We run lathe cells and repair our own machines. People still load the blanks by hand, and we want a six-axis robot arm on a stand, with a gripper for two workpieces, to take over.

1. We need 400 a year, for about EUR 18,000 each without the control cabinet.
2. The tool flange carries 5 kg, gripper included. The forearm carries another 12 kg of equipment.
3. Workpieces are round, 10 to 20 mm across, up to 400 mm long and 1 kg each, held by one end. A new blank must go in straight after the finished part comes out.
4. Reach is 1,411 mm from the arm's vertical axis to the wrist centre. Trays and chucks lie 0.8 to 1.3 m above the floor, spread over 270° round the arm.
5. A half turn with all loads, at full stretch, takes at most 2 s. The arm returns to a taught point within 0.1 mm.
6. The stand fits a 700 mm square plinth with eight M16 anchors on a 500 mm square, at the corners and mid-sides. Our hoist limits arm, stand and gripper to 250 kg.
7. The tool face is ISO 9409-1-40-4-M6, so that our other tools fit.
8. The cabinet is fed with three-phase 400 V. Mean draw is at most 2 kW. Air is 6 bar.
9. Protection is IP54, in 10 to 55 °C, with coolant mist.
10. If current or air fails, the arm stays where it is and keeps its workpieces.
11. Our fitters must be able to change the wrist within an hour, and any motor without unbolting the arm from its stand.
12. The maker is a machine builder with a small foundry. Dedicated tooling may cost EUR 90,000 in all, and fitters assemble at benches.

# The design

### What full stretch asks of the joints

The worst case is the arm held out level. I estimate 17 kg for the lower arm, 28 kg for the forearm and 7 kg for the wrist, with their common centre about 0.6 m from the shoulder: 52 × 9.81 × 0.6 = 306 Nm. The tool adds 5 × 9.81 × 1.61 = 79 Nm and the forearm's equipment 12 × 9.81 × 0.71 = 84 Nm. The shoulder must hold about 470 Nm, or 385 Nm without the equipment.

The elbow sees about 120 Nm. At the wrist, two 1 kg blanks, 0.4 m long, with their centres 0.56 m out, and 2.8 kg of gripper 0.3 m out give at most 9.81 × (2 × 0.56 + 2.8 × 0.3) = 19 Nm.

### Dividing 1,411 mm

The shoulder stands 125 mm ahead of axis 1, the lower arm is 600 mm long, and the forearm runs 675 mm along a line 120 mm above the elbow: 125 + 600 + √(675² + 120²) = 1,411 mm. An elbow in line with the forearm would look simpler, but its reducer and motor would then block the shafts to the wrist.

A 660 mm stand puts the shoulder 1,060 mm above the floor, near the middle of the working heights.

### Turning the shoulder with a hole through it

A motor on axis 1 itself would need no spur gears, but it would close the way for the cables. I set it 93 mm to the side. Its 28-tooth pinion drives a 96-tooth centre gear on a hollow 35:1 cycloidal reducer, which makes 120:1. Axis 2 uses the same motor, reducer and gear, so only the pinion and its support differ. That serves the price.

The motor's 4.8 Nm would give 576 Nm before losses. The reducer's 412 Nm sets the rating: 410 Nm, with 1,000 Nm at peak. The elbow has a 750 W motor on an 80:1 cycloidal reducer, rated at 150 Nm.

At full stretch the arm has about 57 kg m² round axis 1, and gears and rotor add an estimated 15. At rated torque it reaches 154°/s in 2.7 × 72 / 410 = 0.5 s, so a half turn takes 180 / 154 + 0.5 = 1.7 s.

### Keeping motors out of the wrist

Each wrist motor weighs 1.55 kg. Three of them at the wrist centre would load the shoulder with 3 × 1.55 × 9.81 × 1.29 = 59 Nm. Behind the elbow they load it with less than half of that and partly balance the forearm. Three 1:1 toothed belts drive three coaxial shafts. Strain-wave units turn axes 4, 5 and 6 at 81, 80 and 50:1, rated at 34, 24 and 11 Nm.

The centre shaft is 8 mm thick and turns at up to 6,000 rpm. Held only at its ends, about 0.62 m apart, it would whirl near 2,500 rpm. Two small bearings inside the middle tube cut it into spans of about 0.2 m.

Continuous shafts would make the wrist a day's job. Splines divide them: the belt pulleys stay in the forearm as a cartridge, and the wrist plugs in and is held by twelve M4 screws.

### Seven castings to save tooling money

Base, column, lower arm, forearm housing, neck, tilting body and side arm are sand cast in A356. Milled from solid, the column would start as a block of more than 80 kg. Die-casting tools for seven such pieces would exceed EUR 90,000. Iron would weigh 2.7 times as much and overload the shoulder.

Sand casting asks for draft, generally 1.5°, and about 3 mm of stock on milled faces. The lower arm's walls are about 15 mm thick. At its narrowest, about 94 × 70 mm outside, the peak 1,000 Nm makes about 12 MPa, or 36 MPa at a threefold notch. Sand-cast A356-T6 bears about 60 MPa in fatigue, so strength does not set the wall.

Each reducer is centred by pilots and clocked by diamond pins. In the cast seats of axes 1 to 5, except the side arm's, the pin enters a slot that points at the pilot, so its distance from the pilot needs no close tolerance.

### A stand that takes the stops

A hard stop of axis 2 with the arm upright tips the stand with roughly 2.2 kNm at the floor: 1,000 Nm at the joint, plus an estimated 1.15 kN of inertia force at 1.06 m. Four 80 mm square tubes, seven rails and eight gussets are welded between two plates. Spread over the 500 mm anchor square, this lifts three anchors with 4.4 kN together. A cast stand would need another large pattern. The top plate is ground after welding.

### Swapping workpieces

One gripper would have to put the finished part down first. Two parallel grippers at right angles change places by a 90° turn of axis 6. Each finger has a 120° V along its tip, which centres bars of 8 to 22 mm.

Once the air is gone, only a spring holds the bar. A level 1 kg bar, 0.4 m long, loads the 28 mm of V with 1.8 Nm, and when the jaws close sideways, the V's flanks bear only tan 30° = 0.58 of the force. That asks for 2 × 1.8 / (0.028 × 0.58) = 222 N. An 80 N spring would press with 40 N a jaw, hold about 1.1 Nm at best and drop the longest blanks. The grippers' springs therefore give 280 N on a 20 mm bar and 320 N at full opening, against the 482 N with which 6 bar opens the 32 mm piston. Air and spring together load each jaw's guide with 381 × 0.145 = 55 of its 60 Nm. The blank's weight and swing come on top, so the guides must be worked out for the hardest stop, or the closing air reduced.

### Cables through a turning column

Cables hung outside the base would snag over 270°. They make a slack loop in the base instead and climb through axis 1 in a plastic guide with a 31 mm bore. A conduit then carries two trunks and an air hose along the lower arm to the forearm, where they enter a distributor. No motor cable crosses the wrist. One lead and one hose do, sliding through two flared eyes. The valves ride on the tool, so one hose feeds both grippers.

### Keeping mist out and oil in

Shaft seals, O-rings, rubber gaskets and liquid sealant close the joints. The motor shaft seals and the wrist's grease seals are FKM. Polyurethane buffers meet axes 1, 2 and 3 at 1.5° beyond their software limits, and axis 5 just past its own.

### Bought parts

Motors with brakes, reducers, bearings, mitre gears, belts, pulleys, grippers, valves and connectors are bought. At 400 a year none of them repays its own production.

### Assembly and repair

The stand is welded and painted first. The column is built up with both main reducers and screwed to the base from below, and the base is bolted to the stand. Motors 1 and 2, lower arm and forearm follow. The pulley cartridge and the wrist are built on the bench. The cartridge slides in from behind, belts and motors go on, and the wrist enters from the front. The harness is drawn in before the covers close. The grippers come last.

Every motor comes off from outside. The arm must be propped and the joint's oil drained before motor 2 or 3 is drawn, and the tool before a wrist motor is, because the brake leaves with the motor. Before the wrist is changed, the tool's lead and hose are unplugged.

### Check against the brief

- **Price and tooling money:** not costed. Quotes must be summed against EUR 18,000 and EUR 90,000 before release. Shared axis 1 and 2 drives, sand castings and the welded stand serve them.
- **5 kg and 12 kg:** carried, but the shoulder reducer's life is to be checked. At full stretch both loads ask about 470 Nm against 410 Nm rated. The motor holds that with 470 / 120 = 3.9 of its 4.8 Nm, the 1,000 Nm peak covers moves, and the brakes hold at rest. The reducer's 412 Nm is a rating for life in turning: always turned under 470 Nm, it would reach (412 / 470)^(10/3) = 0.64 of that life. Before release its life must be worked out for the heaviest working cycle. With the tool alone, 385 Nm is within the rating.
- **Workpieces:** sizes met, mass not yet shown. 8 to 22 mm fits, and an estimated 2.8 kg gripper leaves 2.2 kg for two parts. With only 0.2 kg spare, it must be weighed complete, and lightened if over.
- **Reach, height and spread:** met. 1,411 mm at shoulder height, at least 1,384 mm from 0.8 to 1.3 m, and 310° of swing.
- **Half turn:** met by calculation, about 1.7 s.
- **0.1 mm:** to be tested. Play in axis 1's spur gears alone can move the wrist centre 0.07 mm, and no joint has an encoder at its output. The reducers' lost motion must be added; beyond 0.1 mm, gears and reducers need less play, or the joints need output encoders.
- **Plinth, anchors and tool face:** met. The floor plate is 620 mm square, with eight holes on the 500 mm square; the flange has four M6 on a 40 mm circle.
- **Mass:** met, 225 kg estimated of 250 kg.
- **400 V and 6 bar:** met. **2 kW mean, IP54 and 55 °C:** to be tested.
- **Failure of current:** met. The shoulder brake holds 8 × 120 = 960 Nm, and without current the valves spring to jaws shut.
- **Failure of air:** met at rest by calculation, to be tested. A non-return valve keeps the pressure for a time. After that the spring presses with 140 N a jaw, which holds at least 140 × 0.028 × 0.58 = 2.3 Nm; the longest bar needs 1.8 Nm. An upward start at 0.3 g already asks 1.8 × 1.3 = 2.3 Nm, so the arm must stop while the valve still holds. The pressure switch for that isn't in the model yet and must be added. A falling bar can injure someone, so before release the grippers must be tried with the air off on the longest blank, wet and at every angle.
- **Wrist within an hour:** to be tested. **Motors:** met.

Three more points stay open. The base's rear corners are thick and hard to feed, so the first casting should be X-rayed. The slots' widths need go and no-go pins. The tool's hose bends to an estimated 20 mm where it needs 18 mm. The lead beside it is as thick and bends as tightly; its bending life must be confirmed, or its coil and the eyes widened.

design.py (build123d, millimetres) builds the pieces and their assembly, and ends with product, the parts list, where each made piece names the folder of its shop programs. Its other words: bodies: what moves as one, the first standing still; joins: how the copies of a body hold; joints: a tree, each at 0 in the pose drawn; stops: copies that meet at the end of a range; couples: gears, screws, belts and cables; cables: drawn only; order: each copy with the way it comes from, and how far; show: about six seconds of the product at work; stands: false if it is held, hung or bolted down; mounted: what a wall, door or bench holds; carries: the load of its use; yearly: how many are made in a year; spec: the ratings, loads, sizes and flows of such a product; drives: what moves each axis; tools: tool points with their payload; tolerances: datums, sizes and fits that matter, by piece. Part 1 of 5:

FILE: design.py
"""Six-axis industrial arm, 5 kg at 1,411 mm, on its pedestal, with a double gripper."""
import math
from bisect import bisect
from collections import defaultdict, namedtuple
from dataclasses import dataclass
from functools import cache

from build123d import *


# ---------------------------------------------------------------- axes
STAND_H = 660
SHOULDER_X, SHOULDER_Z = 125, 400
LINK_L = 600
ELBOW_OFFSET = 120
FOREARM_L = 675
FLANGE_X = 115
# The cell's own limits keep the arm off the pedestal and the floor.
RANGES = {"A1": (-155, 155), "A2": (-90, 155), "A3": (-105, 68), "A4": (-350, 350), "A5": (-130, 130), "A6": (-350, 350)}

# ---------------------------------------------------------------- shop standards
DRAFT, STOCK, BLEND = 1.5, 3, 5
SLOPE = math.tan(math.radians(DRAFT))
LEAD = 0.5  # lead-in chamfer
PLAY = 0.04  # a pilot under its bore
FIT = 0.02  # play of a sliding or bonded seat
RING_PRESS = 0.015  # interference of a pressed bearing ring
PITCH = {3: 0.5, 4: 0.7, 5: 0.8, 6: 1, 8: 1.25, 10: 1, 12: 1.75, 16: 2, 20: 1.5, 32: 1.5, 36: 1.5}  # M10, M20, M32 and M36 are the fine threads of plugs and glands
TAP_DRILL = {3: 2.5, 4: 3.3, 5: 4.2, 6: 5, 8: 6.8, 10: 9, 12: 10.2, 16: 14, 20: 18.5, 32: 30.5, 36: 34.5}
CLEAR = {3: 3.4, 4: 4.5, 5: 5.5, 6: 6.6, 8: 9, 16: 18}
SINK = {3: 6.5, 4: 8, 5: 10, 6: 11}
HEAD = {3: (5.5, 2.5), 4: (7, 3), 5: (8.5, 4), 6: (10, 5), 8: (13, 6), 16: (24, 14)}  # ISO 4762: head, key
DRILL_POINT = 140
EDGE_R = 1.5
ON_XY = (Align.CENTER, Align.CENTER, Align.MIN)
SHIM = 0.5
KEY_W, KEY_L, KEY_GAP = 2, 8, 0.2  # the wrist trains' square keys, DIN 6885 A
KEYWAYS = {8: (KEY_W, 5), 14: (5, 9.3), 15: (KEY_W, 9), 19: (6, 12.3), 20: (KEY_W, 11)}  # by bore: width, and depth from the axis
BEARINGS = {"MR128": (8, 12, 3.5), "MF128": (8, 12, 3.5), "698": (8, 19, 6), "608": (8, 22, 7), "ET2015": (15, 20, 3.5), "6702": (15, 21, 4), "6802": (15, 24, 5), "6002": (15, 32, 9),
            "6804": (20, 32, 7), "6806": (30, 42, 7), "6810": (50, 65, 7), "6907": (35, 55, 10)}  # bore, outside, width
BEARING_FLANGE = (13.6, 0.8)  # of the MF128
DOWEL_L, PIN_PLAY = {3: 8, 4: 10, 6: 12}, 0.01  # the diamond pins: length by diameter, and the head under its hole
PIN_ZONE = 0.04  # position of a reamed pin hole in base and forearm housing
SLOT_FLOAT, SLOT_BAND = 0.5, 0.02  # each way: the room of a pin along its slot, and the tolerance of the slot's width
GREASE_SINK = 4  # a grease plug lies this far under the crown of its casting


def polar(radius, angle, centre=(0, 0)):
    return (centre[0] + radius * math.cos(math.radians(angle)), centre[1] + radius * math.sin(math.radians(angle)))


def circle_of(d, count, start=0, centre=(0, 0)):
    return [polar(d / 2, start + 360 * k / count, centre) for k in range(count)]


def corners(w, h, centre=(0, 0)):
    return [(centre[0] + i * w / 2, centre[1] + j * h / 2) for i, j in ((1, 1), (-1, 1), (-1, -1), (1, -1))]


# ---------------------------------------------------------------- bought drives
# The reducers are a robot maker's variants of catalogue frame sizes, with their own inputs and bolt circles
@dataclass(frozen=True)
class Motor:
    """Mounting face at z = 0, shaft toward +z."""
    square: float
    length: float
    flange: float
    pilot: float
    circle: float
    screw: int
    shaft: float
    shaft_l: float
    hole: float
    seal: tuple = None
    o_ring: tuple = None

    def holes(self, centre=(0, 0)):
        return circle_of(self.circle, 4, 45, centre)


@dataclass(frozen=True)
class Reducer:
    """The case's mounting face at z = 0, the output face at z = out_z. Bolt circles: diameter, count, thread.
    pins: the diameters of the dowels that clock case and output, each on its bolt circle at pin_angle."""
    d: float
    rim: float
    spigot: float
    spigot_l: float
    case_bolts: tuple
    out_d: float
    out_z: float
    out_bolts: tuple
    pins: tuple
    pin_angle: float = 0

    def case_holes(self, centre=(0, 0)):
        return circle_of(*self.case_bolts[:2], 180 / self.case_bolts[1], centre)

    def out_holes(self, centre=(0, 0)):
        return circle_of(*self.out_bolts[:2], 180 / self.out_bolts[1], centre)

    def case_pin(self, centre=(0, 0), turn=0):
        return [polar(self.case_bolts[0] / 2, self.pin_angle + turn, centre)]

    def out_pin(self, centre=(0, 0), turn=0):
        return [polar(self.out_bolts[0] / 2, self.pin_angle + turn, centre)]


MOTOR_SEAL = (25, 35, 7)
MAIN_MOTOR = Motor(100, 180, 10, 95, 115, 8, 19, 35, 9, MOTOR_SEAL, (80, 4))
ELBOW_MOTOR = Motor(80, 150, 8, 70, 90, 5, 19, 35, 6, MOTOR_SEAL, (55, 4))
WRIST_MOTOR = Motor(55, 128, 7, 40, 63, 4, 14, 50, 5.8)
MOTOR_PILOT_L, PILOT_GAP = 3, 0.4
PILOT_GROOVE, PILOT_STRETCH = (5.5, 2.8), 1  # width and depth: the O-ring clings to the inner wall, and the pilot squeezes it 11 to 28%
MOTOR_SHOULDER = 7
MAIN = Reducer(190, 14, 160, 22, (175, 16, 6), 135, 40, (110, 12, 8), (6, 6))
ELBOW = Reducer(145, 15, 124, 18, (134, 16, 5), 100, 50, (70, 8, 8), (4, 6))
ROLL = Reducer(88, 20, 68, 4, (79, 12, 3), 62, 24, (48, 8, 4), (3, 3))
BEND = Reducer(80, 24, 60, 4, (71, 12, 3), 56, 28, (42, 8, 4), (3, 3))
TURN = Reducer(64, 20, 0, 0, (55, 8, 3), 42, 23, (34, 8, 3), (3, 3), 90)
RECESS = 3  # an output flange's depth in its link
INPUT_FLANGE, INPUT_BORE, INPUT_Z = 90, 44, -30  # the main reducers' hollow input
INPUT_BOLTS = circle_of(76, 6)
FACE_SEAL = (90, 3)  # O-ring on a main reducer's output face, inside its screws

# ---------------------------------------------------------------- spur stage of axes 1 and 2
MODULE, PINION_TEETH, GEAR_TEETH, BACKLASH = 1.5, 28, 96, 0.06
GEAR_CENTRES = MODULE * (PINION_TEETH + GEAR_TEETH) / 2
GEAR_FROM, GEAR_TO = 26, 40  # behind the reducer's mounting face
GEAR_ROOM, PINION_ROOM = 152, 50
PINION_HUB, PINION_SEAT, PINION_SINK, PINION_WASHER = 34.5, MOTOR_SHOULDER, 26, (24, 4)
PINION_COLLAR = 38  # the long pinion runs in a bearing of its own, which lies on this collar 14 mm from the middle of its teeth
RATIOS = {"A1": 35, "A2": -35, "A3": 80, "A4": 81, "A5": -80, "A6": -50}  # input turns for one of the joint

# ---------------------------------------------------------------- harness
TRUNK_D = {"power": 13, "signal": 12, "air": 6}  # 16 x 0.75 mm2 and 17 x 2 x 0.14 mm2, both screened; a hose
MAIN_LEADS, SMALL_LEADS = (10, 6), (7, 6)  # power and resolver lead of a motor: 4 x 0.75 + 2 x 0.5 mm2 or 6 x 0.34 mm2, and 4 x 2 x 0.14 mm2
CONDUIT_D, CONDUIT_BORE, GLAND_HOLE = 34.5, 29, 36  # corrugated conduit NW 29, 41% full, and the thread of its fittings

# ---------------------------------------------------------------- pedestal
FLOOR_PLATE, FLOOR_T, FLOOR_WINDOW, ANCHORS = 620, 15, 210, 500
TOP_PLATE, TOP_T, TOP_SKIM = 385, 19.5, 0.5  # 20 mm plate, ground flat
TUBE, TUBE_WALL, TUBE_R, LEG_PITCH = 80, 3, 5, 295
LEG_L, RAIL_L, MID_RAIL_Z = STAND_H - FLOOR_T - TOP_T, LEG_PITCH - TUBE, 295
RAIL_W, RAIL_H = TUBE, 60
GUSSET_L, GUSSET_H, GUSSET_T, GUSSET_HOLE = 100, 195, 10, (38, 45, 40)  # hole: along, up, diameter
ANCHOR_HOLES = [(i * ANCHORS / 2, j * ANCHORS / 2) for i in (-1, 0, 1) for j in (-1, 0, 1) if i or j]

# ---------------------------------------------------------------- base
FOOT, FOOT_T, FOOT_R, FOOT_SEAT = 292, 18, 24, 16
FOOT_HOLES = corners(244, 244)
FOOT_PINS = [(130, 90), (130, -90)]
FOOT_JACKS = corners(180, 262)  # M8 for levelling screws
BASE_R, BASE_H = 143, 205
BASE_WALL, BASE_BACK, BASE_RIB, BASE_RIBS = 14, 28, (10, 15), (0, 45, 90, 135, 225, 270, 315)  # rib: thickness, height
BASE_DRAFT, BASE_TAIL = 1.2, (-165, 68, 15)  # rear corners: x, y, radius
CEILING_Z, DECK_Z, DECK_D = 146, 180, 254
LIP_D, LIP_Z, LIP_GAP = 268, 211, 1  # a lip round the well runs in a groove of the column, as a labyrinth
WELL_DRAIN, WELL_DRAIN_X, WELL_DRAIN_Y = 10, 22, 74  # two bores empty the well's lowest floor through the far wall
PANEL_X, PANEL_Z, PANEL, PANEL_T = -174, 89, (132, 132, 8), 5
GASKET_T, GASKET_GAP = 1, 0.85  # free and squeezed
PANEL_WINDOW = (104, 108, 9)
PANEL_SCREWS = [(i * 59, j * 58) for i in (-1, 1) for j in (-1, 0, 1)]
POWER_AT, DATA_AT, AIR_AT = (27, -30), (-12, -30), (-39, -30)
BOARD, BOARD_AT, BOARD_T, STANDOFF_L = (94, 58), (0, 19), 1.6, 8  # 4 mm clear of the cast window
BOARD_HOLES = corners(86, 50)
SUMP, DRAIN_Y, DRAIN_Z, DRAIN_OUT = (84, 2), 34, 156, 140  # axis 1's oil leaves by a bore to the far wall
LOOP_R, LOOP_ANGLE = 91, 240  # the clamp at which the harness's slack loop begins
BASE_EARTH, PANEL_EARTH = (-76, 62), (-26, -47)
SLEEVE_D, SLEEVE_BORE, SLEEVE_SEAL = 40, 36, (40, 52, 7)
SLEEVE_FLANGE, SLEEVE_CORD, SLEEVE_SCREWS = (64, 4), 2, circle_of(54, 4, 45)

# ---------------------------------------------------------------- column
COLUMN_Z, DISC_R, DISC_TOP, DRUM_R, DRUM_TOP = 208, 140, 234, 112, 308
LOBE_NEAR, LOBE_FAR, LOBE_R = -60, 10, 106
MOTOR1_AT, MOTOR1_Z = polar(GEAR_CENTRES, 135), 320
MOTOR2_ANGLE = 195
SHOULDER = (SHOULDER_X, SHOULDER_Z)
MOTOR2_AT = polar(GEAR_CENTRES, MOTOR2_ANGLE, SHOULDER)
LIP_R = (DECK_D + LIP_D) / 4
DISC_PLUGS = [polar(LIP_R, a) for a in (65, 195, 225, 255, 285, 315)]  # M8, for the milling fixture
CHAMBER_Z, VAULT_Z = (268, 296), (271, 304)  # cable chamber, and its floor and roof where the harness bends
HOOD_X, HOOD_AT, HOOD, HOOD_DEEP = -88, (32, 281), (90, 60, 6), 55  # ends short of motor 1's pinion
HOOD_LEDGE = (-10, 4)  # above this height the outer face is set back so far
HOOD_ROOM, HOOD_ROOM_AT, HOOD_WALL, HOOD_OUTLET = (70, 40, 9), (-3, 0), 4, 27
HOOD_SCREWS = corners(56, 49)
# Through a hatch on the far side the harness is laid and looked at; its cover carries the gland of motors 1 and 2
HATCH_AT, HATCH, HATCH_T, HATCH_WINDOW = (28, sum(VAULT_Z) / 2), (86, 54, 7), 5, (60, VAULT_Z[1] - VAULT_Z[0], 8)
HATCH_SCREWS, HATCH_GLAND = corners(74, 42), (-16, 0)
# A plastic guide lines the sleeve and turns with the column. Its slit end is clamped on the taped harness, which so twists in the base alone
LINER_D, LINER_BORE, LINER_END, LINER_SLIT = 35, 31, 122, (2, 30)  # slit: width, length
LINER_FLANGE, LINER_HEAD, LINER_MOUTH, LINER_PLAY = (49, 2.4), (42, 42, 13), (40, 10), 0.4  # the seats of flange and square head in the column; the trumpet's mouth and length
WORM_CLAMP, WORM_CLAMP_Z = (9, 0.7), 126  # band: width, thickness

# ---------------------------------------------------------------- stops
OVERRUN = 1.5  # degrees from the software limit to the buffer
STOP_R = {"A1": 112, "A2": 113, "A3": 88}
# Axis 1: a hardened pin in the column meets a curved buffer round a like pin in the base
STOP_PIN, STOP_SOCKET, STOP_ANGLE = (20, 70), 45, -12
COLUMN_STOP, BASE_STOP = polar(STOP_R["A1"], STOP_ANGLE), polar(STOP_R["A1"], STOP_ANGLE + 180)
SWING_BUFFER_W, SWING_BUFFER_H, SWING_BUFFER_GRIP = 28, 24, 0.5
SWING_BUFFER_ANGLE = 180 - RANGES["A1"][1] - OVERRUN - math.degrees(math.asin(STOP_PIN[0] / 2 / STOP_R["A1"]))
# Axes 2 and 3: a lug of the lower arm squeezes a polyurethane block against a cast abutment
BUFFER_L, BUFFER_W, BUFFER_H, BUFFER_SCREW, BUFFER_SINK = 40, 28, 28, 30, 8
ABUTMENT_L, LUG_HALF = 24, 11  # half the angle of a lug
SHOULDER_SEAT_Y, ELBOW_SEAT_Y = -61, -59
SHOULDER_WEB = [(-16, 300), (20, 270), (88, 270), (88, 303), (54, 323), (28, 363), (-4, 363)]  # from the drum to both buffers of axis 2
ELBOW_AT = (0, -ELBOW_OFFSET)
SHOULDER_LUG, ELBOW_LUGS = -12.5, (-199, -161)  # angles on the lower arm


def stop_face(axis, centre, lug, way):
    """The middle of a buffer's face, and the direction in which it is squeezed, for a lug's angle at the software limit."""
    angle = lug + way * (OVERRUN + LUG_HALF)
    return polar(STOP_R[axis], angle, centre), angle + way * 90


SHOULDER_STOPS = [stop_face("A2", SHOULDER, 90 + SHOULDER_LUG - end, way) for end, way in zip(RANGES["A2"], (1, -1))]
ELBOW_STOPS = [stop_face("A3", ELBOW_AT, 90 + lug + end, way) for lug, end, way in zip(ELBOW_LUGS, RANGES["A3"], (-1, 1))]
# Axis 5: the tilting body meets a polyurethane pad on a flat of the neck
WRIST_PAD, WRIST_PAD_T, WRIST_PAD_AT, WRIST_PAD_Z = (40, 24, 4), 6, (-52, 0), 20

# ---------------------------------------------------------------- lower arm: x from axis 2 to axis 3, z outward from the hub faces
LINK_Y = LOBE_NEAR - MAIN.out_z + RECESS
LINK_PARTING, LINK_WALL, HUB_WEB, LUG_H = 18, 15, 21, 31
LINK_SIZES = [(-40, 84, 72), (0, 84, 72), (80, 73, 73), (160, 59, 73), (260, 50, 73), (380, 47, 72), (490, 53, 68), (600, 60, 61), (640, 60, 61)]  # x, half width, depth
CLAMPS_AT, CLAMP_FOOT, CLAMP_Z, CLAMP_H = [(78, 0), (543, 11)], 25, 17, 26  # conduit clamps
CLAMP_SCREWS = [(x, y - CLAMP_FOOT) for x, y in CLAMPS_AT]
LINK_ANCHORS = [(x, way * y) for way in (1, -1) for x, y in (CLAMP_SCREWS[0], (531, -13))]  # M6, for the milling fixture
HUB_POCKET, ELBOW_POCKET, ELBOW_WINDOW = 128, 88, (556, 38)
LINK_EDGE, LINK_RIDGE, LINK_ROOF = 12, 2.5, (60, 58)  # radius of the outer edges, rise of the outer face to its middle, and the roof over the conduit at each axis

# ---------------------------------------------------------------- forearm: x along axis 4, from above axis 3
ARM_REAR, ARM_NOSE, PLATE_T, ARM_WALL = -47, 229, 8, 16
ARM_SIZES = [(-50, 58, -66, 52, 14), (15, 57, -66, 52, 17), (80, 54, -61, 51, 25), (145, 50, -53, 49, 35), (210, 46, -47, 47, 43)]  # x, half width, bottom, top, corner
COLLAR_D, COLLAR_L, COLLAR_CIRCLE, NOSE_BORE = 107, 20, 97, 80
COLLAR_BOLTS = circle_of(COLLAR_CIRCLE, 12, 15)
COLLAR_PIN = 3  # clocks the wrist housing, and with it the zero of axis 4; it stands on the bolt circle, below
ELBOW_NEAR, ELBOW_FAR, ELBOW_R = LINK_Y - RECESS + ELBOW.out_z, 10, 79
PLATE, PLATE_Z = (116, 120, 14), -6
PLATE_SCREWS = [(0, 48.5), (46, -20), (-46, -20), (42, -54), (-42, -54)]
PLATE_PINS = [(36, -37), (-36, -37)]
LID_Y, LID_AT, LID, LID_T, LID_WINDOW = 55.5, (-23, 12), (42, 58, 6), 2, (32, 36, 7)
LID_SCREWS = corners(28, 48)
HOLDER_X, HOLDER_Y, HOLDER_Z, HOLDER_T, HOLDER_R = 165, -44, -68, 5, 24
HOLDER_SCREWS = [(-12, 56), (12, 56)]
PAD_Y, PAD_AT, PAD = 56, (145, -23), (94, 44, 8)  # for the distributor
PAD_SCREWS = [(x, 11) for x in (-33, 0, 33)]
LOAD_PADS = [(x, y) for x in (25, 135) for y in (-12, 12)]  # M6 for the extra load
LIFTING_EYE = (12, 0)
HOUSING_L, HOUSING_D, HOUSING_BORE, HOUSING_WALL, HOUSING_PILOT = 103, 89, 58, 8, 20
ROLL_X = ARM_NOSE + HOUSING_L - RECESS + ROLL.out_z

# ---------------------------------------------------------------- belts (HTD 3M), shafts and mitre gears
BELT_PITCH, PULLEY_TEETH, BELT_W, BELT_BACK = 3, 32, 9, 1.2
PULLEY_D, PULLEY_W, PULLEY_RIM, PULLEY_BOSS = 29.8, 10, (35, 2), 1.5
REAR_BELT_TEETH, WRIST_BELT_TEETH = 57, 75
REAR_CENTRES, WRIST_CENTRES = (REAR_BELT_TEETH - PULLEY_TEETH) * BELT_PITCH / 2, 61.5
MOTOR_FLOAT = 2  # a wrist motor slides this far in to take its belt, and 0.9 each way on its screws
MOTOR_WASHER = (9, 2)
IDLER, IDLER_AT, IDLER_THROW = (10, 19, 10), (WRIST_CENTRES / 2, 12.6), 2  # bore, outside, width; the throw is worth 0.9 of centre distance each way
MOTOR_ANGLES = {"A6": 270, "A5": 142, "A4": 38}  # about axis 4, from +y
BELT_STEP = 13.5
BELT_X = {axis: ARM_REAR + 2.5 + k * BELT_STEP for k, axis in enumerate(MOTOR_ANGLES)}
BULKHEAD_X, BULKHEAD_HUB = -2, (46, 28)  # hub: diameter, length
ROLL_TUBE, ROLL_BODY, BEND_TUBE, SHAFT_D = (20, 16), 22, (15, 12), 8
Mitre = namedtuple("Mitre", "module teeth face bore hub shaft_from key back")  # the last three from the apex; a shim, chosen to set the mesh, lies before back
BIG_MITRE = Mitre(1.25, 24, 5, 15, 24, 17.5, 24.5, 30)
SMALL_MITRE = Mitre(1, 18, 4, 8, 14, 7, 12, 17)
MITRE_BACKLASH = 0.04  # of a pair
# The pulleys sit on three nested stubs that stay in the forearm. The wrist's shafts plug into them by greased splines, so that the wrist comes off with its twelve screws.
# Its pilot enters first, then the splines one after another.
Spline = namedtuple("Spline", "module teeth tip length relief bell")  # where the shaft ends, the length in mesh, the hob's run-out, the socket's outside
SPLINES = {"A4": Spline(0.5, 42, 60, 16, 9, 27), "A5": Spline(0.3, 48, 46, 12, 7, 18.5), "A6": Spline(0.4, 18, 36, 8, 8, 12)}
SPLINE_PLAY, SPLINE_FLOAT = 0.04, 1  # between the flanks, and along the axis
STUB_SPACER = (23, 7)  # between the roll stub's two bearings
STEADY_X = (240, 450)  # two bearings, bonded on the centre shaft, slide in the bend tube's honed bore and keep the first whirl at twice the top speed
SNAP_WIRE = 0.8  # DIN 7993 A8
TUBE_CLIP, PACK_CLIP = (19, 14.3, 1), (33.7, 27.5, 1.2)  # DIN 471 15 and DIN 472 32: outside, inside, thickness
TUBE_SEAL, CROSS_SEAL = (15, 26, 7), (12, 22, 4)  # keep the mitre gears' grease out of the neck and off the belt

# ---------------------------------------------------------------- wrist, from where axes 4, 5 and 6 meet
NECK_REAR = ROLL_X - FOREARM_L
NECK_SIZES = [(NECK_REAR - STOCK, 44), (-295, 43), (-140, 36), (-128, 40), (-100, 39), (-78, 25), (-20, 24)]  # x, radius
NECK_ROOM = [(NECK_REAR - 30, 31), (-300, 31), (-285, 36), (-140, 29), (-105, 28), (-75, 11), (60, 11)]
NECK_PAD, NECK_PAD_X, NECK_PAD_R = (34, 14, 5), -114, 43
HEAD_R, HEAD_NEAR, HEAD_FAR, HEAD_SPIGOT = 33, -25, 45, -37
FORK_IN, FORK_OUT, FORK_R, BELT_FLOOR, COVER_T = -27, -55, 30, -37, 4
NOSE_R, NOSE_X, TURN_X = 36, 96, 80
BODY_R, BODY_SIDE, SWEEP_D = 20, 34, 86  # the fork is milled clear of the neck's head
BELT_ROOM = 42
FORK_OUTLINE = [(0, 0, FORK_R), (WRIST_CENTRES, 0, FORK_R)]
COVER_SCREWS = [polar(25.5, a) for a in (90, 150, 210, 270)] + [polar(25.5, a, (WRIST_CENTRES, 0)) for a in (270, 330, 30, 90)]
SIDE_IN, SIDE_OUT = HEAD_FAR + BEND.out_z - RECESS, 86
SIDE_SCREWS = circle_of(26, 4, 45, (WRIST_CENTRES, 0))
PULLEY_Y = -50
ISO_CIRCLE, ISO_RECESS, ISO_REGISTER, ISO_PIN = 40, 25, 50, 6  # ISO 9409-1-40-4-M6
ISO_BOLTS = circle_of(ISO_CIRCLE, 4, 45)

# ---------------------------------------------------------------- zeroing: on each axis a gauge cartridge over a V-notch
GAUGE_L, GAUGE_GAP, NOTCH_DEEP, NOTCH_L = 20, 0.5, 1.5, 4
GAUGE_1_ANGLE = 35
GAUGE_1 = polar(LIP_R, GAUGE_1_ANGLE)
GAUGES = {MAIN: (75, 27), ELBOW: (58, 205)}  # radius and angle, on the lower arm
LINK_GAUGES = [polar(*GAUGES[MAIN]), polar(*GAUGES[ELBOW], (LINK_L, 0))]
GAUGE_1_Z, LINK_GAUGE_Z = LIP_Z + GAUGE_GAP + GAUGE_L, GAUGE_GAP + GAUGE_L - 3
GAUGE_4_X, GAUGE_4_R = ROLL_X - ROLL.rim / 2, ROLL.d / 2 + GAUGE_GAP + GAUGE_L  # on a bridge under the wrist housing, over the reducer's case
BRIDGE, BRIDGE_AT, BRIDGE_SCREWS, BRIDGE_R, BRIDGE_SINK = (66, 14, 3), (26, 0), [(41, 0), (51, 0)], 42.5, 9
BRIDGE_RELIEF = (12, 3)  # clear of the turning case: behind the gauge, and deep
GAUGE_5, GAUGE_5_Y = (35, 0), HEAD_FAR + BEND.rim + GAUGE_GAP + GAUGE_L  # in the side arm, over the reducer's case
GAUGE_6_X, GAUGE_6_Y = 105, ISO_REGISTER / 2 + GAUGE_GAP + GAUGE_L  # in a lug of the tilting body, over the flange
GAUGE_LUG, GAUGE_LUG_AT, GAUGE_LUG_T = (26, 20, 4), (99, 38), 16  # ends 3 mm behind the tool face

# ---------------------------------------------------------------- double gripper
STEM_D, STEM_FOOT, BLOCK_X, BLOCK, BLOCK_SEAT = 28, (54, 10), 292, (68, 44), 16
STEM_SCREWS = corners(13, 13)
CROSS_PIN = (6, 40)  # through block and stem
GRIPPER_X, POST_PITCH, POST_D, POST_L = (328, 336), 30, 16, 44
POST_PILOT = (10, 3)  # at both ends
POST_HOLES = [(way * POST_PITCH / 2, 0) for way in (-1, 1)]
GRIPPER = (54, 36, 58)
JAW_X, JAW_W, JAW_T, JAW_TOP, JAW_STROKE, JAW_SCREWS = 18, 14, 16, 96, 10, (74, 90)
FINGER_T, FINGER_FOOT = 12, 68
FINGER = [(17.5, 0), (30, 0), (30, 70), (10, 125), (8, 150), (1, 150), (1, 122), (17.5, 72)]  # across, along
JAW_SLEEVE, JAW_SLEEVE_SEAT = (8, 5), 2.6  # a centring sleeve round each screw locates the finger and takes side knocks
FINGER_VEE = (120, 3.2, (106, 156))  # angle, depth, from and to; it centres blanks of 8 to 22 mm

# ---------------------------------------------------------------- the grippers' lines
# The valves ride on the tool's stem, so that one air hose and one lead cross the wrist.
HOSE_D, TUBE_D, TIE_X = 6, 4, 200
CLIP_OFFSET, CLIP_H, CLIP_T, CLIP_L, CLIP_PITCH = 13, 5, 3, 10, 6.5
EYE_WAIST, EYE_FLARE, EYE_WALL, EYE_H = 18, (3 * HOSE_D, 60), 2.5, 22  # flare: radius, angle
EYE_FOOT, EYE_FOOT_AT, EYE_FOOT_T, EYE_WEB, EYE_SCREWS = (44, 12, 3), (14, 0), 4, (16, 8, 3), [(21, 0), (31, 0)]
BRIDGE_EYE_Z, NECK_EYE = 16, (-160, -51)
FIN, FIN_X, FIN_R, FIN_Y, CLIP_X = (74, 20, 6), -133, 58, 7, -118  # under the neck, for an eye, and a clip that leaves the lines room to bend before the tilted nose
VALVE, VALVE_X, VALVE_SEAT, VALVE_TURN, VALVE_SCREWS = (50, 28, 14), 263, 12, 45, [(-19, 0), (19, 0)]


# ================================================================ features
@dataclass
class Cut:
    """A machined feature, square to a plane whose z points out of the metal. It runs from top above the plane to depth below it.
    kind: pocket, seat (a fit, with lead-in), sink (flat bottom), hole, pin (reamed), thread, groove (inside a bore of clear),
    bore (widens a seat's mouth), slot (its flanks fit a pin), vee (a V-groove between two points; its size is its angle).
    size: a diameter, or width, height, corner radius and, if it lies aslant, an angle. clear: a diameter that is open already. boss: one that is left standing."""
    kind: str
    size: object
    depth: float
    at: object = ((0, 0),)
    top: float = 0
    clear: float = 0
    boss: float = 0
    point: float = DRILL_POINT


def facing(way, at):
    """The plane at a coordinate, looking out along an axis."""
    z = Vector(*(int(way[0] + "1") * (way[1] == a) for a in "XYZ"))
    x = {"+Z": (1, 0, 0), "-Z": (1, 0, 0), "-Y": (1, 0, 0), "+Y": (1, 0, 0), "+X": (0, 1, 0), "-X": (0, -1, 0)}[way]
    return Plane(Vector(*(at * (way[1] == a) for a in "XYZ")), x, z)


def flipped(points):
    """Points of a plan or a side view, as seen from below or from the far side."""
    return [(x, -y) for x, y in points]


def shifted(points, by):
    return [(x + by[0], y + by[1]) for x, y in points]


def spun(profile):
    """A solid about Z from points (diameter, z)."""
    return Solid.revolve(Face(Wire.make_polygon([(d / 2, 0, z) for d, z in profile])), 360, Axis.Z)


def steps(start, *lengths, inside=False, lead=LEAD):
    """The line of a turned face, from (diameter, up to z) steps, with its outer corners chamfered."""
    way, line, z0 = (-1 if inside else 1), [], start
    for k, (d, z1) in enumerate(lengths):
        before, after = (min(lead, way * (d - lengths[j][0]) / 2) if 0 <= j < len(lengths) else lead for j in (k - 1, k + 1))
        line += [(d - 2 * way * before, z0), (d, z0 + before)] if before > 0 and d else [(d, z0)]
        line += [(d, z1 - after), (d - 2 * way * after, z1)] if after > 0 and d else [(d, z1)]
        z0 = z1
    return [p for k, p in enumerate(line) if k == 0 or math.dist(p, line[k - 1]) > 1e-6]


def turned(outside, inside=None):
    """Revolves the section between an outer and an inner line."""
    add(spun(outside + (inside[::-1] if inside else [(0, outside[-1][1]), (0, outside[0][1])])))


def ring(outer, inner, z0, z1, mode=Mode.ADD):
    add(spun([(inner, z0), (outer, z0), (outer, z1), (inner, z1)]), mode=mode)


def hull(circles):
    """The outline round circles (x, y, radius), given counter-clockwise; one with a negative radius dents it from outside."""
    normals = [math.degrees(math.atan2(b[1] - a[1], b[0] - a[0]) - math.acos((a[2] - b[2]) / math.dist(a[:2], b[:2])))
               for a, b in zip(circles, circles[1:] + circles[:1])]
    edges = []
    for k, (a, b) in enumerate(zip(circles, circles[1:] + circles[:1])):
        sweep = (normals[k] - normals[k - 1]) % 360 - 360 * (a[2] < 0)
        edges.append(Edge.make_three_point_arc(*(polar(a[2], normals[k - 1] + sweep * f, a) for f in (0, 0.5, 1))))
        edges.append(Edge.make_line(polar(a[2], normals[k], a), polar(b[2], normals[k], b)))
    return Face(Wire(edges))


def oblong(w, h, r, centre=(0, 0), angle=0):
    """Corner circles of a rounded rectangle or a slot."""
    return [(*polar(y, angle + 90, polar(x, angle, centre)), r) for x, y in dict.fromkeys(corners(w - 2 * r, h - 2 * r))]


def blended(points, radius, sharp=()):
    """A polygon with its corners rounded, but for those listed by number."""
    face = Face(Wire.make_polygon(points))
    keep = [Vector(points[k]) for k in sharp]
    return face.fillet_2d(radius, [v for v in face.vertices() if all((Vector(v) - p).length > 1e-6 for p in keep)])


def drill_depth(cut):
    """The depth of the drilled full diameter under a thread or a reamed hole."""
    return cut.depth + (3 * PITCH[cut.size] if cut.kind == "thread" else 1.5)


def cutter(cut):
    """The room that one feature takes out."""
    d, top, low = cut.size, cut.top, -cut.depth
    point = 0.5 / math.tan(math.radians(cut.point / 2))
    if isinstance(d, tuple):
        return Solid.extrude(Pos(0, 0, low) * hull(oblong(*d[:3], (0, 0), *d[3:])), (0, 0, top - low))
    if cut.kind == "vee":
        half, run = cut.depth * math.tan(math.radians(d / 2)) + 0.02, Vector(cut.at[1]) - Vector(cut.at[0])
        return Solid.extrude_taper(-hull([(0, 0, half), (run.X, run.Y, half)]), (0, 0, low), d / 2)
    if cut.kind == "thread":
        core, end = TAP_DRILL[d], -drill_depth(cut)
        return spun([(0, top), (d, top), (d, low), (core, low), (core, end), (0, end - core * point)])
    if cut.kind in ("hole", "pin"):
        low = -drill_depth(cut) if cut.kind == "pin" else low
        return spun([(0, top), (d, top), (d, low), (0, low - d * point)])
    if cut.kind == "seat":
        return spun([(0, top), (d + 2 * LEAD, top), (d, top - LEAD), (d, low), (0, low)])
    return spun([(cut.boss, top), (d, top), (d, low), (cut.boss, low)])


def machine(sides):
    """Cuts the features of each side out of the part."""
    for plane, cuts in sides:
        for cut in cuts:
            tool = cutter(cut)
            add([plane.location * Pos(*p) * tool for p in (cut.at[:1] if cut.kind == "vee" else cut.at)], mode=Mode.SUBTRACT)


def tapped(sides):
    """The threads among the features, for the product's list."""
    return [{"male": False, "d": cut.size, "pitch": PITCH[cut.size], "from": tuple(plane.from_local_coords((*p, cut.top))), "to": tuple(plane.from_local_coords((*p, -cut.depth)))}
            for plane, cuts in sides for cut in cuts if cut.kind == "thread" for p in cut.at]


def located(sides):
    """The pin holes among the features, with the zone that each lies in about its place from the pilot, and the slots with the band of their width."""
    holes = [{"at": tuple(plane.from_local_coords((*p, 1 - c.depth))), "d": c.size, "size": "H7", "position": PIN_ZONE}
             for plane, cuts in sides for c in cuts if c.kind == "pin" for p in c.at]
    slots = [{"at": tuple(plane.from_local_coords((*polar(c.size[0] / 2, c.size[3], p), 1 - c.depth))), "size": [-SLOT_BAND, SLOT_BAND]}
             for plane, cuts in sides for c in cuts if c.kind == "slot" for p in c.at]
    return {"features": holes + slots}


def motor_seat(motor, at, room, depth, top):
    """Face, pilot, O-ring groove, shaft room and threads for a motor."""
    side, floor, wall = motor.square + 4, MOTOR_PILOT_L + PILOT_GAP, motor.o_ring[0] + PILOT_STRETCH
    return [Cut("pocket", (side, side, 12), 0, [at], top), Cut("seat", motor.pilot, floor, [at]),
            Cut("pocket", wall + 2 * PILOT_GROOVE[0], floor + PILOT_GROOVE[1], [at], -floor, boss=wall),
            Cut("pocket", room, depth, [at], -floor), Cut("thread", motor.screw, 2 * motor.screw + 2, motor.holes(at))]


def case_dowel(r, at=(0, 0), turn=0):
    return Cut("pin", r.pins[0], DOWEL_L[r.pins[0]] / 2 + 0.5, r.case_pin(at, turn))


def out_dowel(r, at=(0, 0), turn=0, floor=RECESS):
    return Cut("pin", r.pins[1], floor + DOWEL_L[r.pins[1]] / 2 + 0.5, r.out_pin(at, turn), -floor)


def slotted(pin, angle=0):
    """A pin's seat as a slot that points at the pilot: the pilot alone centres, and the flanks set the angle."""
    width = pin.size + PLAY
    return Cut("slot", (width + 2 * SLOT_FLOAT, width, width / 2, angle), pin.depth, pin.at, pin.top)


def main_seat(at, cored):
    """Spigot bore, gear room, sliding bearing seat, threads and pin slot for a main reducer."""
    return [Cut("seat", MAIN.spigot, MAIN.spigot_l + 1, [at], 0, cored), Cut("pocket", GEAR_ROOM, GEAR_TO + 2, [at], -MAIN.spigot_l - 1),
            Cut("seat", BEARINGS["6810"][1] + FIT, GEAR_TO + 9, [at], -GEAR_TO - 2), Cut("pocket", 58, GEAR_TO + 10, [at], -GEAR_TO - 9),
            Cut("thread", 6, 13, MAIN.case_holes(at)), slotted(case_dowel(MAIN, at))]


def face_groove(at):
    bore, cord = FACE_SEAL
    return Cut("pocket", bore + 2 * cord + 1, RECESS + 0.8 * cord, [at], -RECESS, boss=bore - 1)


def buffer_seats(stops):
    """The floor and the abutment's face for each buffer block, and its thread."""
    return [*(Cut("pocket", (BUFFER_L + 8, BUFFER_W + 18, 9, angle), 0, [polar(BUFFER_L / 2 - 4, angle, at)], BUFFER_H + 1) for at, angle in stops),
            Cut("thread", 6, 12, [polar(BUFFER_SCREW, angle, at) for at, angle in stops])]


def oil_ports(at, top, depth):
    return [Cut("sink", 18, 0, at, top), Cut("thread", 10, 12, at), Cut("hole", TAP_DRILL[10], depth, at)]


def grease_port(at, depth):
    return [Cut("hole", TAP_DRILL[6], depth, [at]), Cut("thread", 6, GREASE_SINK + 8, [at])]


def clip_thread(x):
    return Cut("thread", 4, 8.5, [(x, 0)])


def gauge_seat(at, top):
    return [Cut("sink", 12, 0, at, top), Cut("thread", 8, GAUGE_L + 3.5, at)]


def mark(at):
    return Cut("hole", 2, 1, [at], 1)


def notch(at, angle):
    return Cut("vee", 90, NOTCH_DEEP, [polar(way * NOTCH_L / 2, angle, at) for way in (-1, 1)])


def key_floor(d):
    return KEYWAYS[d][1] - KEY_GAP - KEY_W


def key_seats(d, *places):
    return [(facing("+X", d / 2), [Cut("pocket", (KEY_W, KEY_L, KEY_W / 2), d / 2 - key_floor(d), [(0, z) for z in places])])]


def keyway(bore, z0, z1):
    width, depth = KEYWAYS[bore]
    with Locations((0, 0, z0)):
        Box(depth, width, z1 - z0, align=(Align.MIN, Align.CENTER, Align.MIN), mode=Mode.SUBTRACT)


def section(x, half, z0, z1, mid, r0, r1, ridge=0):
    """A cast section across X: widest at mid, drafted both ways, its corners rounded r0 below and r1 above; the top's middle stands higher by ridge."""
    low, high = (half - abs(z - mid) * SLOPE for z in (z0, z1))
    face = Face(Wire.make_polygon([(x, half, mid), (x, high, z1), *[(x, 0, z1 + ridge)] * bool(ridge), (x, -high, z1), (x, -half, mid), (x, -low, z0), (x, low, z0)]))
    for z, r in ((z0, r0), (z1, r1)):
        face = face.fillet_2d(r, [v for v in face.vertices() if abs(v.Z - z) < 1e-6])
    return face.outer_wire()


def between(rows, x):
    """The row at x, on curves that pass through the given rows and never overshoot them."""
    rates = [[(v - u) / (b[0] - a[0]) for u, v in zip(a, b)] for a, b in zip(rows, rows[1:])]
    slopes = [rates[0], *([2 * p * q / (p + q) if p * q > 0 else 0 for p, q in zip(a, b)] for a, b in zip(rates, rates[1:])), rates[-1]]
    k = min(max(bisect([r[0] for r in rows], x) - 1, 0), len(rows) - 2)
    h = rows[k + 1][0] - rows[k][0]
    t = (x - rows[k][0]) / h
    return [(1 + 2 * t) * (1 - t) ** 2 * a + t * (1 - t) ** 2 * h * p + t * t * (3 - 2 * t) * b + t * t * (t - 1) * h * q
            for a, b, p, q in zip(rows[k], rows[k + 1], slopes[k], slopes[k + 1])]


def edges_at(shape, axis, at):
    """The edges that lie in the plane square to an axis."""
    i = "XYZ".index(axis)
    return [e for e in shape.edges() if all(abs(tuple(e @ t)[i] - at) < 1e-3 for t in (0, 0.3, 0.6, 1))]


# ================================================================ castings
# Each has a form (the outside, with machining stock), a room (what its core leaves, with the prints) and machined sides.
def base_outline(wall=0, back=0):
    x, y, r = BASE_TAIL
    return hull([(0, 0, BASE_R - wall), (x + back, y - wall / 2, r), (x + back, wall / 2 - y, r)])


@cache
def base_form():
    with BuildPart() as form:
        extrude(Pos(0, 0, -STOCK) * base_outline(), BASE_H + 2 * STOCK, taper=BASE_DRAFT)
        fillet(edges_at(form, "Z", BASE_H + STOCK), 7)
        with BuildPart() as foot:
            extrude(Pos(0, 0, -STOCK) * hull(oblong(FOOT, FOOT, FOOT_R)), FOOT_T + STOCK, taper=DRAFT)
            fillet(edges_at(foot, "Z", FOOT_T), 3)
        x, y, r = BASE_TAIL
        extrude(Pos(0, 0, -STOCK) * hull([(-100, 104, r), (x + 1, y + 6, r), (x + 1, -y - 6, r), (-100, -104, r)]), FOOT_T - 4 + STOCK, taper=DRAFT)
        add(spun([(0, DECK_Z), (LIP_D + 5, DECK_Z), (LIP_D + 3, LIP_Z + 2), (0, LIP_Z + 2)]))
        add(spun([(0, DECK_Z + STOCK), (DECK_D - 8, DECK_Z + STOCK), (DECK_D - 6, LIP_Z + 2), (0, LIP_Z + 2)]), mode=Mode.SUBTRACT)
        add(spun([(0, 174), (162, 174), (164, BASE_H), (0, BASE_H)]), mode=Mode.SUBTRACT)
        fillet(edges_at(form, "Z", 174) + edges_at(form, "Z", DECK_Z + STOCK), 3)
    return form.part


@cache
def base_room():
    with BuildPart() as room:
        extrude(Pos(0, 0, -STOCK) * base_outline(BASE_WALL, BASE_BACK), CEILING_Z + STOCK, taper=BASE_DRAFT)
        thick, high = BASE_RIB
        for angle in BASE_RIBS:
            rib = hull(oblong(2 * high, thick, thick / 2, polar(BASE_R - BASE_WALL, angle), angle))
            extrude(Pos(0, 0, -STOCK) * rib, CEILING_Z + 2 * STOCK, taper=-BASE_DRAFT, mode=Mode.SUBTRACT)
            fillet([e for e in room.edges(Select.NEW) if e.bounding_box().size.Z > CEILING_Z], BLEND)
        fillet(edges_at(room, "Z", CEILING_Z), 4)
        low = DECK_Z - STOP_SOCKET - 8
        add(Pos(*BASE_STOP) * spun([(0, low), (36, low), (40, low + 3), (42, CEILING_Z + 1), (0, CEILING_Z + 1)]), mode=Mode.SUBTRACT)
        extrude(Plane.YZ.offset(PANEL_X - 15) * hull(oblong(*PANEL_WINDOW, (0, PANEL_Z))), 45)
    return room.part


CARRIER_Z = COLUMN_Z - MAIN.out_z
PANEL_FACE = Cut("pocket", (20, 200, 10), BASE_H / 2 + 1, [(PANEL_X - 10, 0)])  # side-milled, half from each end
JACK_SIDE = [(facing("-Z", -STOCK), [Cut("thread", 8, FOOT_T + 2 * STOCK, FOOT_JACKS)])]
CEILING_SIDE = [(facing("-Z", CEILING_Z), [Cut("thread", 6, 12, flipped([polar(LOOP_R - CLAMP_FOOT, LOOP_ANGLE)])), Cut("thread", 4, 9, flipped([BASE_EARTH]))])]
SUMP_FLOOR = RECESS + SUMP[1]
BASE_SIDES = [
    (facing("-Z", 0), [Cut("face", (335, 296, 1), 0, [(-19, 0)], STOCK), Cut("hole", CLEAR[16], FOOT_T + 1, FOOT_HOLES), Cut("pin", 10, 10, FOOT_PINS), PANEL_FACE]),
    (facing("-Z", CEILING_Z + 2), [Cut("sink", 16, 0, MAIN.out_holes()[k::2], 2) for k in (0, 1)] + [
        Cut("pocket", SLEEVE_FLANGE[0] + 2, 0, top=2), Cut("pocket", SLEEVE_D + 2 * SLEEVE_CORD + 1.5, 0.8 * SLEEVE_CORD), Cut("thread", 4, 10, SLEEVE_SCREWS)]),
    (facing("+Z", LIP_Z), [Cut("face", LIP_D + 6, 0, top=STOCK), notch(GAUGE_1, GAUGE_1_ANGLE)]),
    (facing("+Z", BASE_H), [Cut("pocket", LIP_D + 70, 0, top=LIP_Z - BASE_H, boss=LIP_D), Cut("pocket", (50, 210, 10), 0, [(BASE_TAIL[0] + 3, 0)], STOCK), PANEL_FACE]),
    (facing("+Z", DECK_Z), [Cut("pocket", DECK_D, 0, top=LIP_Z - DECK_Z, clear=154), Cut("seat", STOP_PIN[0] - 2 * RING_PRESS, STOP_SOCKET, [BASE_STOP])]),
    (facing("+Z", CARRIER_Z + RECESS), [Cut("pocket", MAIN.spigot + 10, 0, top=DECK_Z - CARRIER_Z - RECESS), Cut("seat", MAIN.out_d, RECESS),
                                        Cut("pocket", SUMP[0], SUMP_FLOOR, top=-RECESS), Cut("seat", SLEEVE_D, 26, top=-SUMP_FLOOR), face_groove((0, 0)),
                                        Cut("hole", CLEAR[8], 24, MAIN.out_holes(), -RECESS), slotted(out_dowel(MAIN)),
                                        Cut("hole", 10, CARRIER_Z + RECESS - DRAIN_Z + 1, [(0, DRAIN_Y)], -SUMP_FLOOR)]),
    (facing("+Y", DRAIN_OUT), [Cut("hole", TAP_DRILL[10], DRAIN_OUT - DRAIN_Y - 1, [(0, -DRAIN_Z)]), Cut("thread", 10, 12, [(0, -DRAIN_Z)]),
                               Cut("hole", WELL_DRAIN, DRAIN_OUT - WELL_DRAIN_Y, [(way * WELL_DRAIN_X, -CARRIER_Z - RECESS) for way in (-1, 1)], point=118)]),
    (facing("+Z", FOOT_SEAT), [Cut("sink", 32, 0, FOOT_HOLES, FOOT_T - FOOT_SEAT)]),
    (facing("-X", PANEL_X), [Cut("thread", 4, 9, shifted(PANEL_SCREWS, (0, PANEL_Z)))]),
]

def make_base():
    with BuildPart() as base:
        add(base_form())
        add(base_room(), mode=Mode.SUBTRACT)
        machine(JACK_SIDE + BASE_SIDES + CEILING_SIDE)
    return base.part


def lobe(circles, near, far, edge):
    """An upright slab, parted at y = 0, with rounded edges."""
    with BuildPart(mode=Mode.PRIVATE) as slab:
        extrude(Plane.XZ * hull(circles), -near, taper=DRAFT)
        extrude(facing("+Y", 0) * hull([(x, -z, r) for x, z, r in circles[::-1]]), far, taper=DRAFT)
        fillet(edges_at(slab, "Y", near) + edges_at(slab, "Y", far), edge)
    return slab.part


def roof(way, at):
    """Drafts the face that looks this way, both ways from the parting at y = 0."""
    ridge = [(0, 0, 0), (0, 200, -200 * SLOPE), (0, 200, 20), (0, -200, 20), (0, -200, -200 * SLOPE)]
    plane = facing(way, at)
    extrude(Plane(plane.origin, Vector(0, 1, 0).cross(plane.z_dir), plane.z_dir) * Face(Wire.make_polygon(ridge)), 200, both=True, mode=Mode.SUBTRACT)


@cache
def column_form():
    with BuildPart() as form:
        low, high = COLUMN_Z - 2 * STOCK, DRUM_TOP + 4
        drum = blended([(0, low - 5), (DISC_R, low - 5), (DISC_R, DISC_TOP - 3), (DRUM_R, DISC_TOP + 3), (DRUM_R, high + 5), (0, high + 5)], 7, (0, 1, 4, 5))
        revolve(Plane.XZ * drum, Axis.Z)
        roof("+Z", high)
        fillet([e for e in form.edges() if e.geom_type != GeomType.LINE and (e @ 0.5).Z > DRUM_TOP], 7)
        roof("-Z", low)
        add(lobe([(*SHOULDER, LOBE_R), (*MOTOR2_AT, 70), (2, 252, 34), (106, 252, 27)], LOBE_NEAR - STOCK, LOBE_FAR + STOCK, 8))
        fillet(form.edges(Select.NEW), BLEND)
        with Locations(facing("-Y", LOBE_NEAR)):
            add(Pos(*SHOULDER) * spun([(0, 1 - GEAR_TO), (GEAR_ROOM - 8, 1 - GEAR_TO), (GEAR_ROOM - 5, 2 * STOCK), (0, 2 * STOCK)]), mode=Mode.SUBTRACT)
        fillet(edges_at(form, "Y", LOBE_NEAR + GEAR_TO - 1), 3)
        with BuildPart() as web:
            extrude(Plane.XZ.offset(-SHOULDER_SEAT_Y - 4) * blended(SHOULDER_WEB, 5), BUFFER_H + 4, taper=DRAFT)
            fillet(edges_at(web, "Y", SHOULDER_SEAT_Y - BUFFER_H), 2)
        x, y = MOTOR1_AT
        half = MAIN_MOTOR.square / 2 + 3
        with BuildPart() as pad:  # the pinion's housing, under motor 1
            for z, lean, r in ((DISC_TOP - 10, 12, 38), (MOTOR1_Z - 28, 0, 15), (MOTOR1_Z + 2 * STOCK, 0, 15)):
                with BuildSketch(Plane.XY.offset(z)):
                    add(blended([(x - half - 3 + lean, 0), (x + half + 3, 0), (x + half, y + half - lean), (x - half + lean, y + half - lean)], r, (0, 1)))
            loft(ruled=True)
            roof("+Z", MOTOR1_Z + STOCK + 2)
        extrude(facing("+Y", 0) * hull(oblong(HATCH[0] + 6, HATCH[1] + 6, HATCH[2] + 3, *flipped([HATCH_AT]))), DRUM_R + STOCK, taper=DRAFT)
    return form.part


@cache
def column_room():
    with BuildPart() as room:
        floor = COLUMN_Z + GEAR_TO - 1
        add(spun([(0, COLUMN_Z - 30), (GEAR_ROOM - 6, COLUMN_Z - 27), (GEAR_ROOM - 6, floor), (SLEEVE_D - 6, floor), (SLEEVE_D - 6, CHAMBER_Z[0] + 5), (0, CHAMBER_Z[0] + 5)]))
        add(Pos(*MOTOR1_AT) * spun([(0, floor - 13), (PINION_ROOM - 5, floor - 13), (PINION_ROOM - 5, MOTOR1_Z - 20), (0, MOTOR1_Z - 20)]))
        extrude(Pos(0, 0, floor - 12) * hull([(0, 0, 12), (*MOTOR1_AT, 12)]), 11)
        with BuildPart() as chamber:
            plan = blended([(-56, -50), (-30, -72), (36, -72), (74, -28), (120, -28), (120, -3), (76, -3), (76, 28), (52, 52), (-14, 52), (-50, 16), (-82, -3), (-135, -3), (-135, -50)], 12)
            extrude(Pos(0, 0, CHAMBER_Z[0]) * plan, CHAMBER_Z[1] - CHAMBER_Z[0])
            fillet(edges_at(chamber, "Z", CHAMBER_Z[0]) + edges_at(chamber, "Z", CHAMBER_Z[1]), 4)
        with BuildPart() as vault:
            extrude(Pos(0, 0, CHAMBER_Z[1] - 8) * blended([(-76, -48), (-24, -44), (24, -30), (60, 10), (50, 46), (2, 46), (-18, 10), (-58, 10), (-70, -2)], 8), VAULT_Z[1] - CHAMBER_Z[1] + 8)
            fillet(edges_at(vault, "Z", VAULT_Z[1]), 4)
        extrude(facing("+Y", 24) * hull(oblong(HATCH_WINDOW[0] + 3, HATCH_WINDOW[1] + 3, HATCH_WINDOW[2] + 1.5, *flipped([HATCH_AT]))), DRUM_R + 6, taper=1)
        add(spun([(SLEEVE_D - 6, CHAMBER_Z[0] - 1), (70, CHAMBER_Z[0] - 1), (60, VAULT_Z[0]), (SLEEVE_D - 6, VAULT_Z[0])]), mode=Mode.SUBTRACT)
        add(Pos(*MAIN_MOTOR.holes(MOTOR1_AT)[3]) * spun([(0, CHAMBER_Z[1] - 4), (14, CHAMBER_Z[1] - 4), (20, CHAMBER_Z[1] + 1), (0, CHAMBER_Z[1] + 1)]), mode=Mode.SUBTRACT)
        extrude(Plane.XZ.offset(18) * blended([(-18, 285), (62, 285), (62, 322), (20, 338), (0, 354), (-2, 385), (-18, 385)], 6, (0, 1)), 18)
    return room.part


OIL_1, OIL_2 = (MOTOR1_AT[0], 243), [polar(62, a, SHOULDER) for a in (20, -80)]  # fillers at the oil's level, and the drain of axis 2
SEAL_1_Z = COLUMN_Z + GEAR_TO + 10
PINION_BEARING = MOTOR1_Z - COLUMN_Z - GEAR_TO - 2 - BEARINGS["6907"][2]  # from motor 1's face; the outer ring floats
PINION_2_FLOOR = LOBE_FAR - LOBE_NEAR - GEAR_FROM + 2
COLUMN_SIDES = [
    (facing("-Z", COLUMN_Z), [Cut("face", 2 * DISC_R + 2, 0, top=STOCK + 3), *main_seat((0, 0), GEAR_ROOM - 10),
                              Cut("pocket", LIP_D + 2 * LIP_GAP, LIP_Z + LIP_GAP - COLUMN_Z, boss=DECK_D - 2 * LIP_GAP),
                              Cut("seat", STOP_PIN[0] - 2 * RING_PRESS, STOP_SOCKET, flipped([COLUMN_STOP])), Cut("thread", 8, DISC_TOP - COLUMN_Z + 4, flipped(DISC_PLUGS))]),
    (facing("-Z", SEAL_1_Z), [Cut("seat", *SLEEVE_SEAL[1:]), Cut("pocket", LINER_FLANGE[0], SLEEVE_SEAL[2] + LINER_FLANGE[1], top=-SLEEVE_SEAL[2]),
                              Cut("pocket", LINER_HEAD, VAULT_Z[0] - SEAL_1_Z + 1, top=-SLEEVE_SEAL[2] - LINER_FLANGE[1])]),
    (facing("-Y", LOBE_NEAR), [Cut("pocket", MAIN.d + 4, 0, [SHOULDER], STOCK + 6), *main_seat(SHOULDER, GEAR_ROOM - 12)]),
    (facing("-Y", SHOULDER_SEAT_Y), buffer_seats(SHOULDER_STOPS)),
    (facing("+Y", LOBE_FAR), [*motor_seat(MAIN_MOTOR, flipped([MOTOR2_AT])[0], PINION_ROOM, PINION_2_FLOOR, STOCK),
                              Cut("sink", 14, PINION_2_FLOOR + 2, flipped([MOTOR2_AT]), -PINION_2_FLOOR), *oil_ports(flipped(OIL_2), STOCK, 30)]),
    (facing("+Y", DRUM_R), [Cut("pocket", (HATCH[0] + 4, HATCH[1] + 4, HATCH[2] + 2), 0, flipped([HATCH_AT]), STOCK), Cut("thread", 4, 12, flipped(shifted(HATCH_SCREWS, HATCH_AT)))]),
    (facing("+Y", DRUM_R - 4), oil_ports(flipped([OIL_1]), 7, 22)),
    (facing("+Z", MOTOR1_Z), [Cut("pocket", (128, 110, 12), 0, shifted([MOTOR1_AT], (0, 3)), STOCK + 2), Cut("pocket", 110, 0, [MOTOR1_AT], STOCK + 2, 90),
                              Cut("pocket", (90, 40, 12), 0, [(-92, 8)], 2 * STOCK),
                              *motor_seat(MAIN_MOTOR, MOTOR1_AT, BEARINGS["6907"][1] + 2, PINION_BEARING - 2, 0)[1:]]),
    (facing("+Z", MOTOR1_Z - PINION_BEARING + 2), [Cut("seat", BEARINGS["6907"][1] + FIT, BEARINGS["6907"][2] + 3, [MOTOR1_AT]),
                                                   Cut("pocket", PINION_ROOM, GEAR_TO - GEAR_FROM + BEARINGS["6907"][2] + 6, [MOTOR1_AT], -BEARINGS["6907"][2] - 3)]),
    (facing("+Z", GAUGE_1_Z), gauge_seat([GAUGE_1], 6)),
    (facing("-X", HOOD_X), [Cut("pocket", (HOOD[0] + 4, HOOD[1] + 16, 9), 0, shifted([HOOD_AT], (0, 5)), DRUM_R + HOOD_X + 11),
                            Cut("thread", 4, 10, shifted(HOOD_SCREWS, HOOD_AT))]),
]


def make_column():
    with BuildPart() as column:
        add(column_form())
        add(column_room(), mode=Mode.SUBTRACT)
        machine(COLUMN_SIDES)
    return column.part


def link_section(x, wall=0):
    _, half, depth = between(LINK_SIZES, x)
    if wall:
        return section(x, half - wall, 2 + wall, LINK_ROOF[0] + (LINK_ROOF[1] - LINK_ROOF[0]) * x / LINK_L, LINK_PARTING + wall, 3.5, 6)
    return section(x, half, 2, depth - LINK_RIDGE / 2, LINK_PARTING, 11, LINK_EDGE, LINK_RIDGE)


@cache
def link_form():
    with BuildPart() as form:
        add(Solid.make_loft([link_section(x) for x in range(0, LINK_L + 1, 40)]))
        for x, keep in ((0, Keep.BOTTOM), (LINK_L, Keep.TOP)):  # the hubs: the end sections, swung round their axes
            revolve(Face(link_section(x)).split(Plane.XZ, keep), Axis((x, 0, 0), (0, 0, 1)), 180)
        for slope in ([(-95, 27), (85, 76), (-95, 76)], [(LINK_L + 70, 36), (LINK_L + 70, 72), (LINK_L - 90, 72)]):
            extrude(Plane.XZ * Face(Wire.make_polygon(slope)), 100, both=True, mode=Mode.SUBTRACT)
        for x, d in ((0, MAIN.out_d + 8), (LINK_L, ELBOW.out_d + 8)):
            add(Pos(x, 0) * spun([(0, -STOCK), (d, -STOCK), (d + 1, 10), (0, 10)]))
        for x, axis, angle in ((0, "A2", SHOULDER_LUG), *((LINK_L, "A3", a) for a in ELBOW_LUGS)):
            side = [(u, u * math.tan(math.radians(LUG_HALF)) + 0.3) for u in (STOP_R[axis] + BUFFER_W / 2 - 1, STOP_R[axis] - BUFFER_W / 2 + 1)]
            outline = Pos(x, 0) * Rot(Z=angle) * blended(side + flipped(side[::-1]), 4)
            with BuildPart() as lug:
                extrude(Pos(0, 0, 12) * outline, LUG_H + 12, dir=(0, 0, -1), taper=1)
                chamfer(edges_at(lug, "Z", -LUG_H), 2)
    return form.part


@cache
def link_room():
    with BuildPart() as room:
        add(Solid.make_loft([link_section(x, LINK_WALL) for x in range(72, 553, 40)]))
        for circles in ([(0, 0, HUB_POCKET / 2 - 2), (68, -28, 16), (68, 28, 16)], [(LINK_L, 0, ELBOW_POCKET / 2 - 2), (ELBOW_WINDOW[0], 0, ELBOW_WINDOW[1])]):
            extrude(Pos(0, 0, HUB_WEB + 2) * hull(circles), 75, taper=1)
    return room.part


ANCHOR_SIDE = [(facing("-Z", 2), [Cut("thread", 6, HUB_WEB + 3, LINK_ANCHORS + flipped(CLAMP_SCREWS[1:]))])]
LINK_DOWELS = [(facing("-Z", 0), [slotted(out_dowel(MAIN, turn=90), 90), slotted(out_dowel(ELBOW, (LINK_L, 0), 90), 90)])]
LINK_SIDES = [
    (facing("-Z", 0), [cut for x, gear in ((0, MAIN), (LINK_L, ELBOW)) for cut in (
        Cut("pocket", gear.out_d + 12, 0, [(x, 0)], STOCK), Cut("seat", gear.out_d, RECESS, [(x, 0)]), Cut("hole", CLEAR[8], HUB_WEB + 3, gear.out_holes((x, 0)), -RECESS))]
     + [face_groove((0, 0))]),
    (facing("+Z", HUB_WEB), [Cut("pocket", HUB_POCKET, 0, top=52), Cut("pocket", ELBOW_POCKET, 0, [(LINK_L, 0)], 46)]),
    (facing("+Z", LINK_GAUGE_Z), gauge_seat(LINK_GAUGES, 6)),
]


def make_lower_arm():
    with BuildPart() as link:
        add(link_form())
        add(link_room(), mode=Mode.SUBTRACT)
        machine(ANCHOR_SIDE + LINK_SIDES + LINK_DOWELS)
    return link.part


def arm_section(x, wall=0):
    _, half, low, high, r = between(ARM_SIZES, x)
    if wall:  # floor and roof are thicker, so that their threads stay blind
        low, high = max(low, -62), min(high, 47)
    return Pos(0, 0, (low + high) / 2) * Rot(X=90) * section(x, (high - low) / 2 - wall, wall - half, half - wall, 0, *[max(r - wall, 6)] * 2)
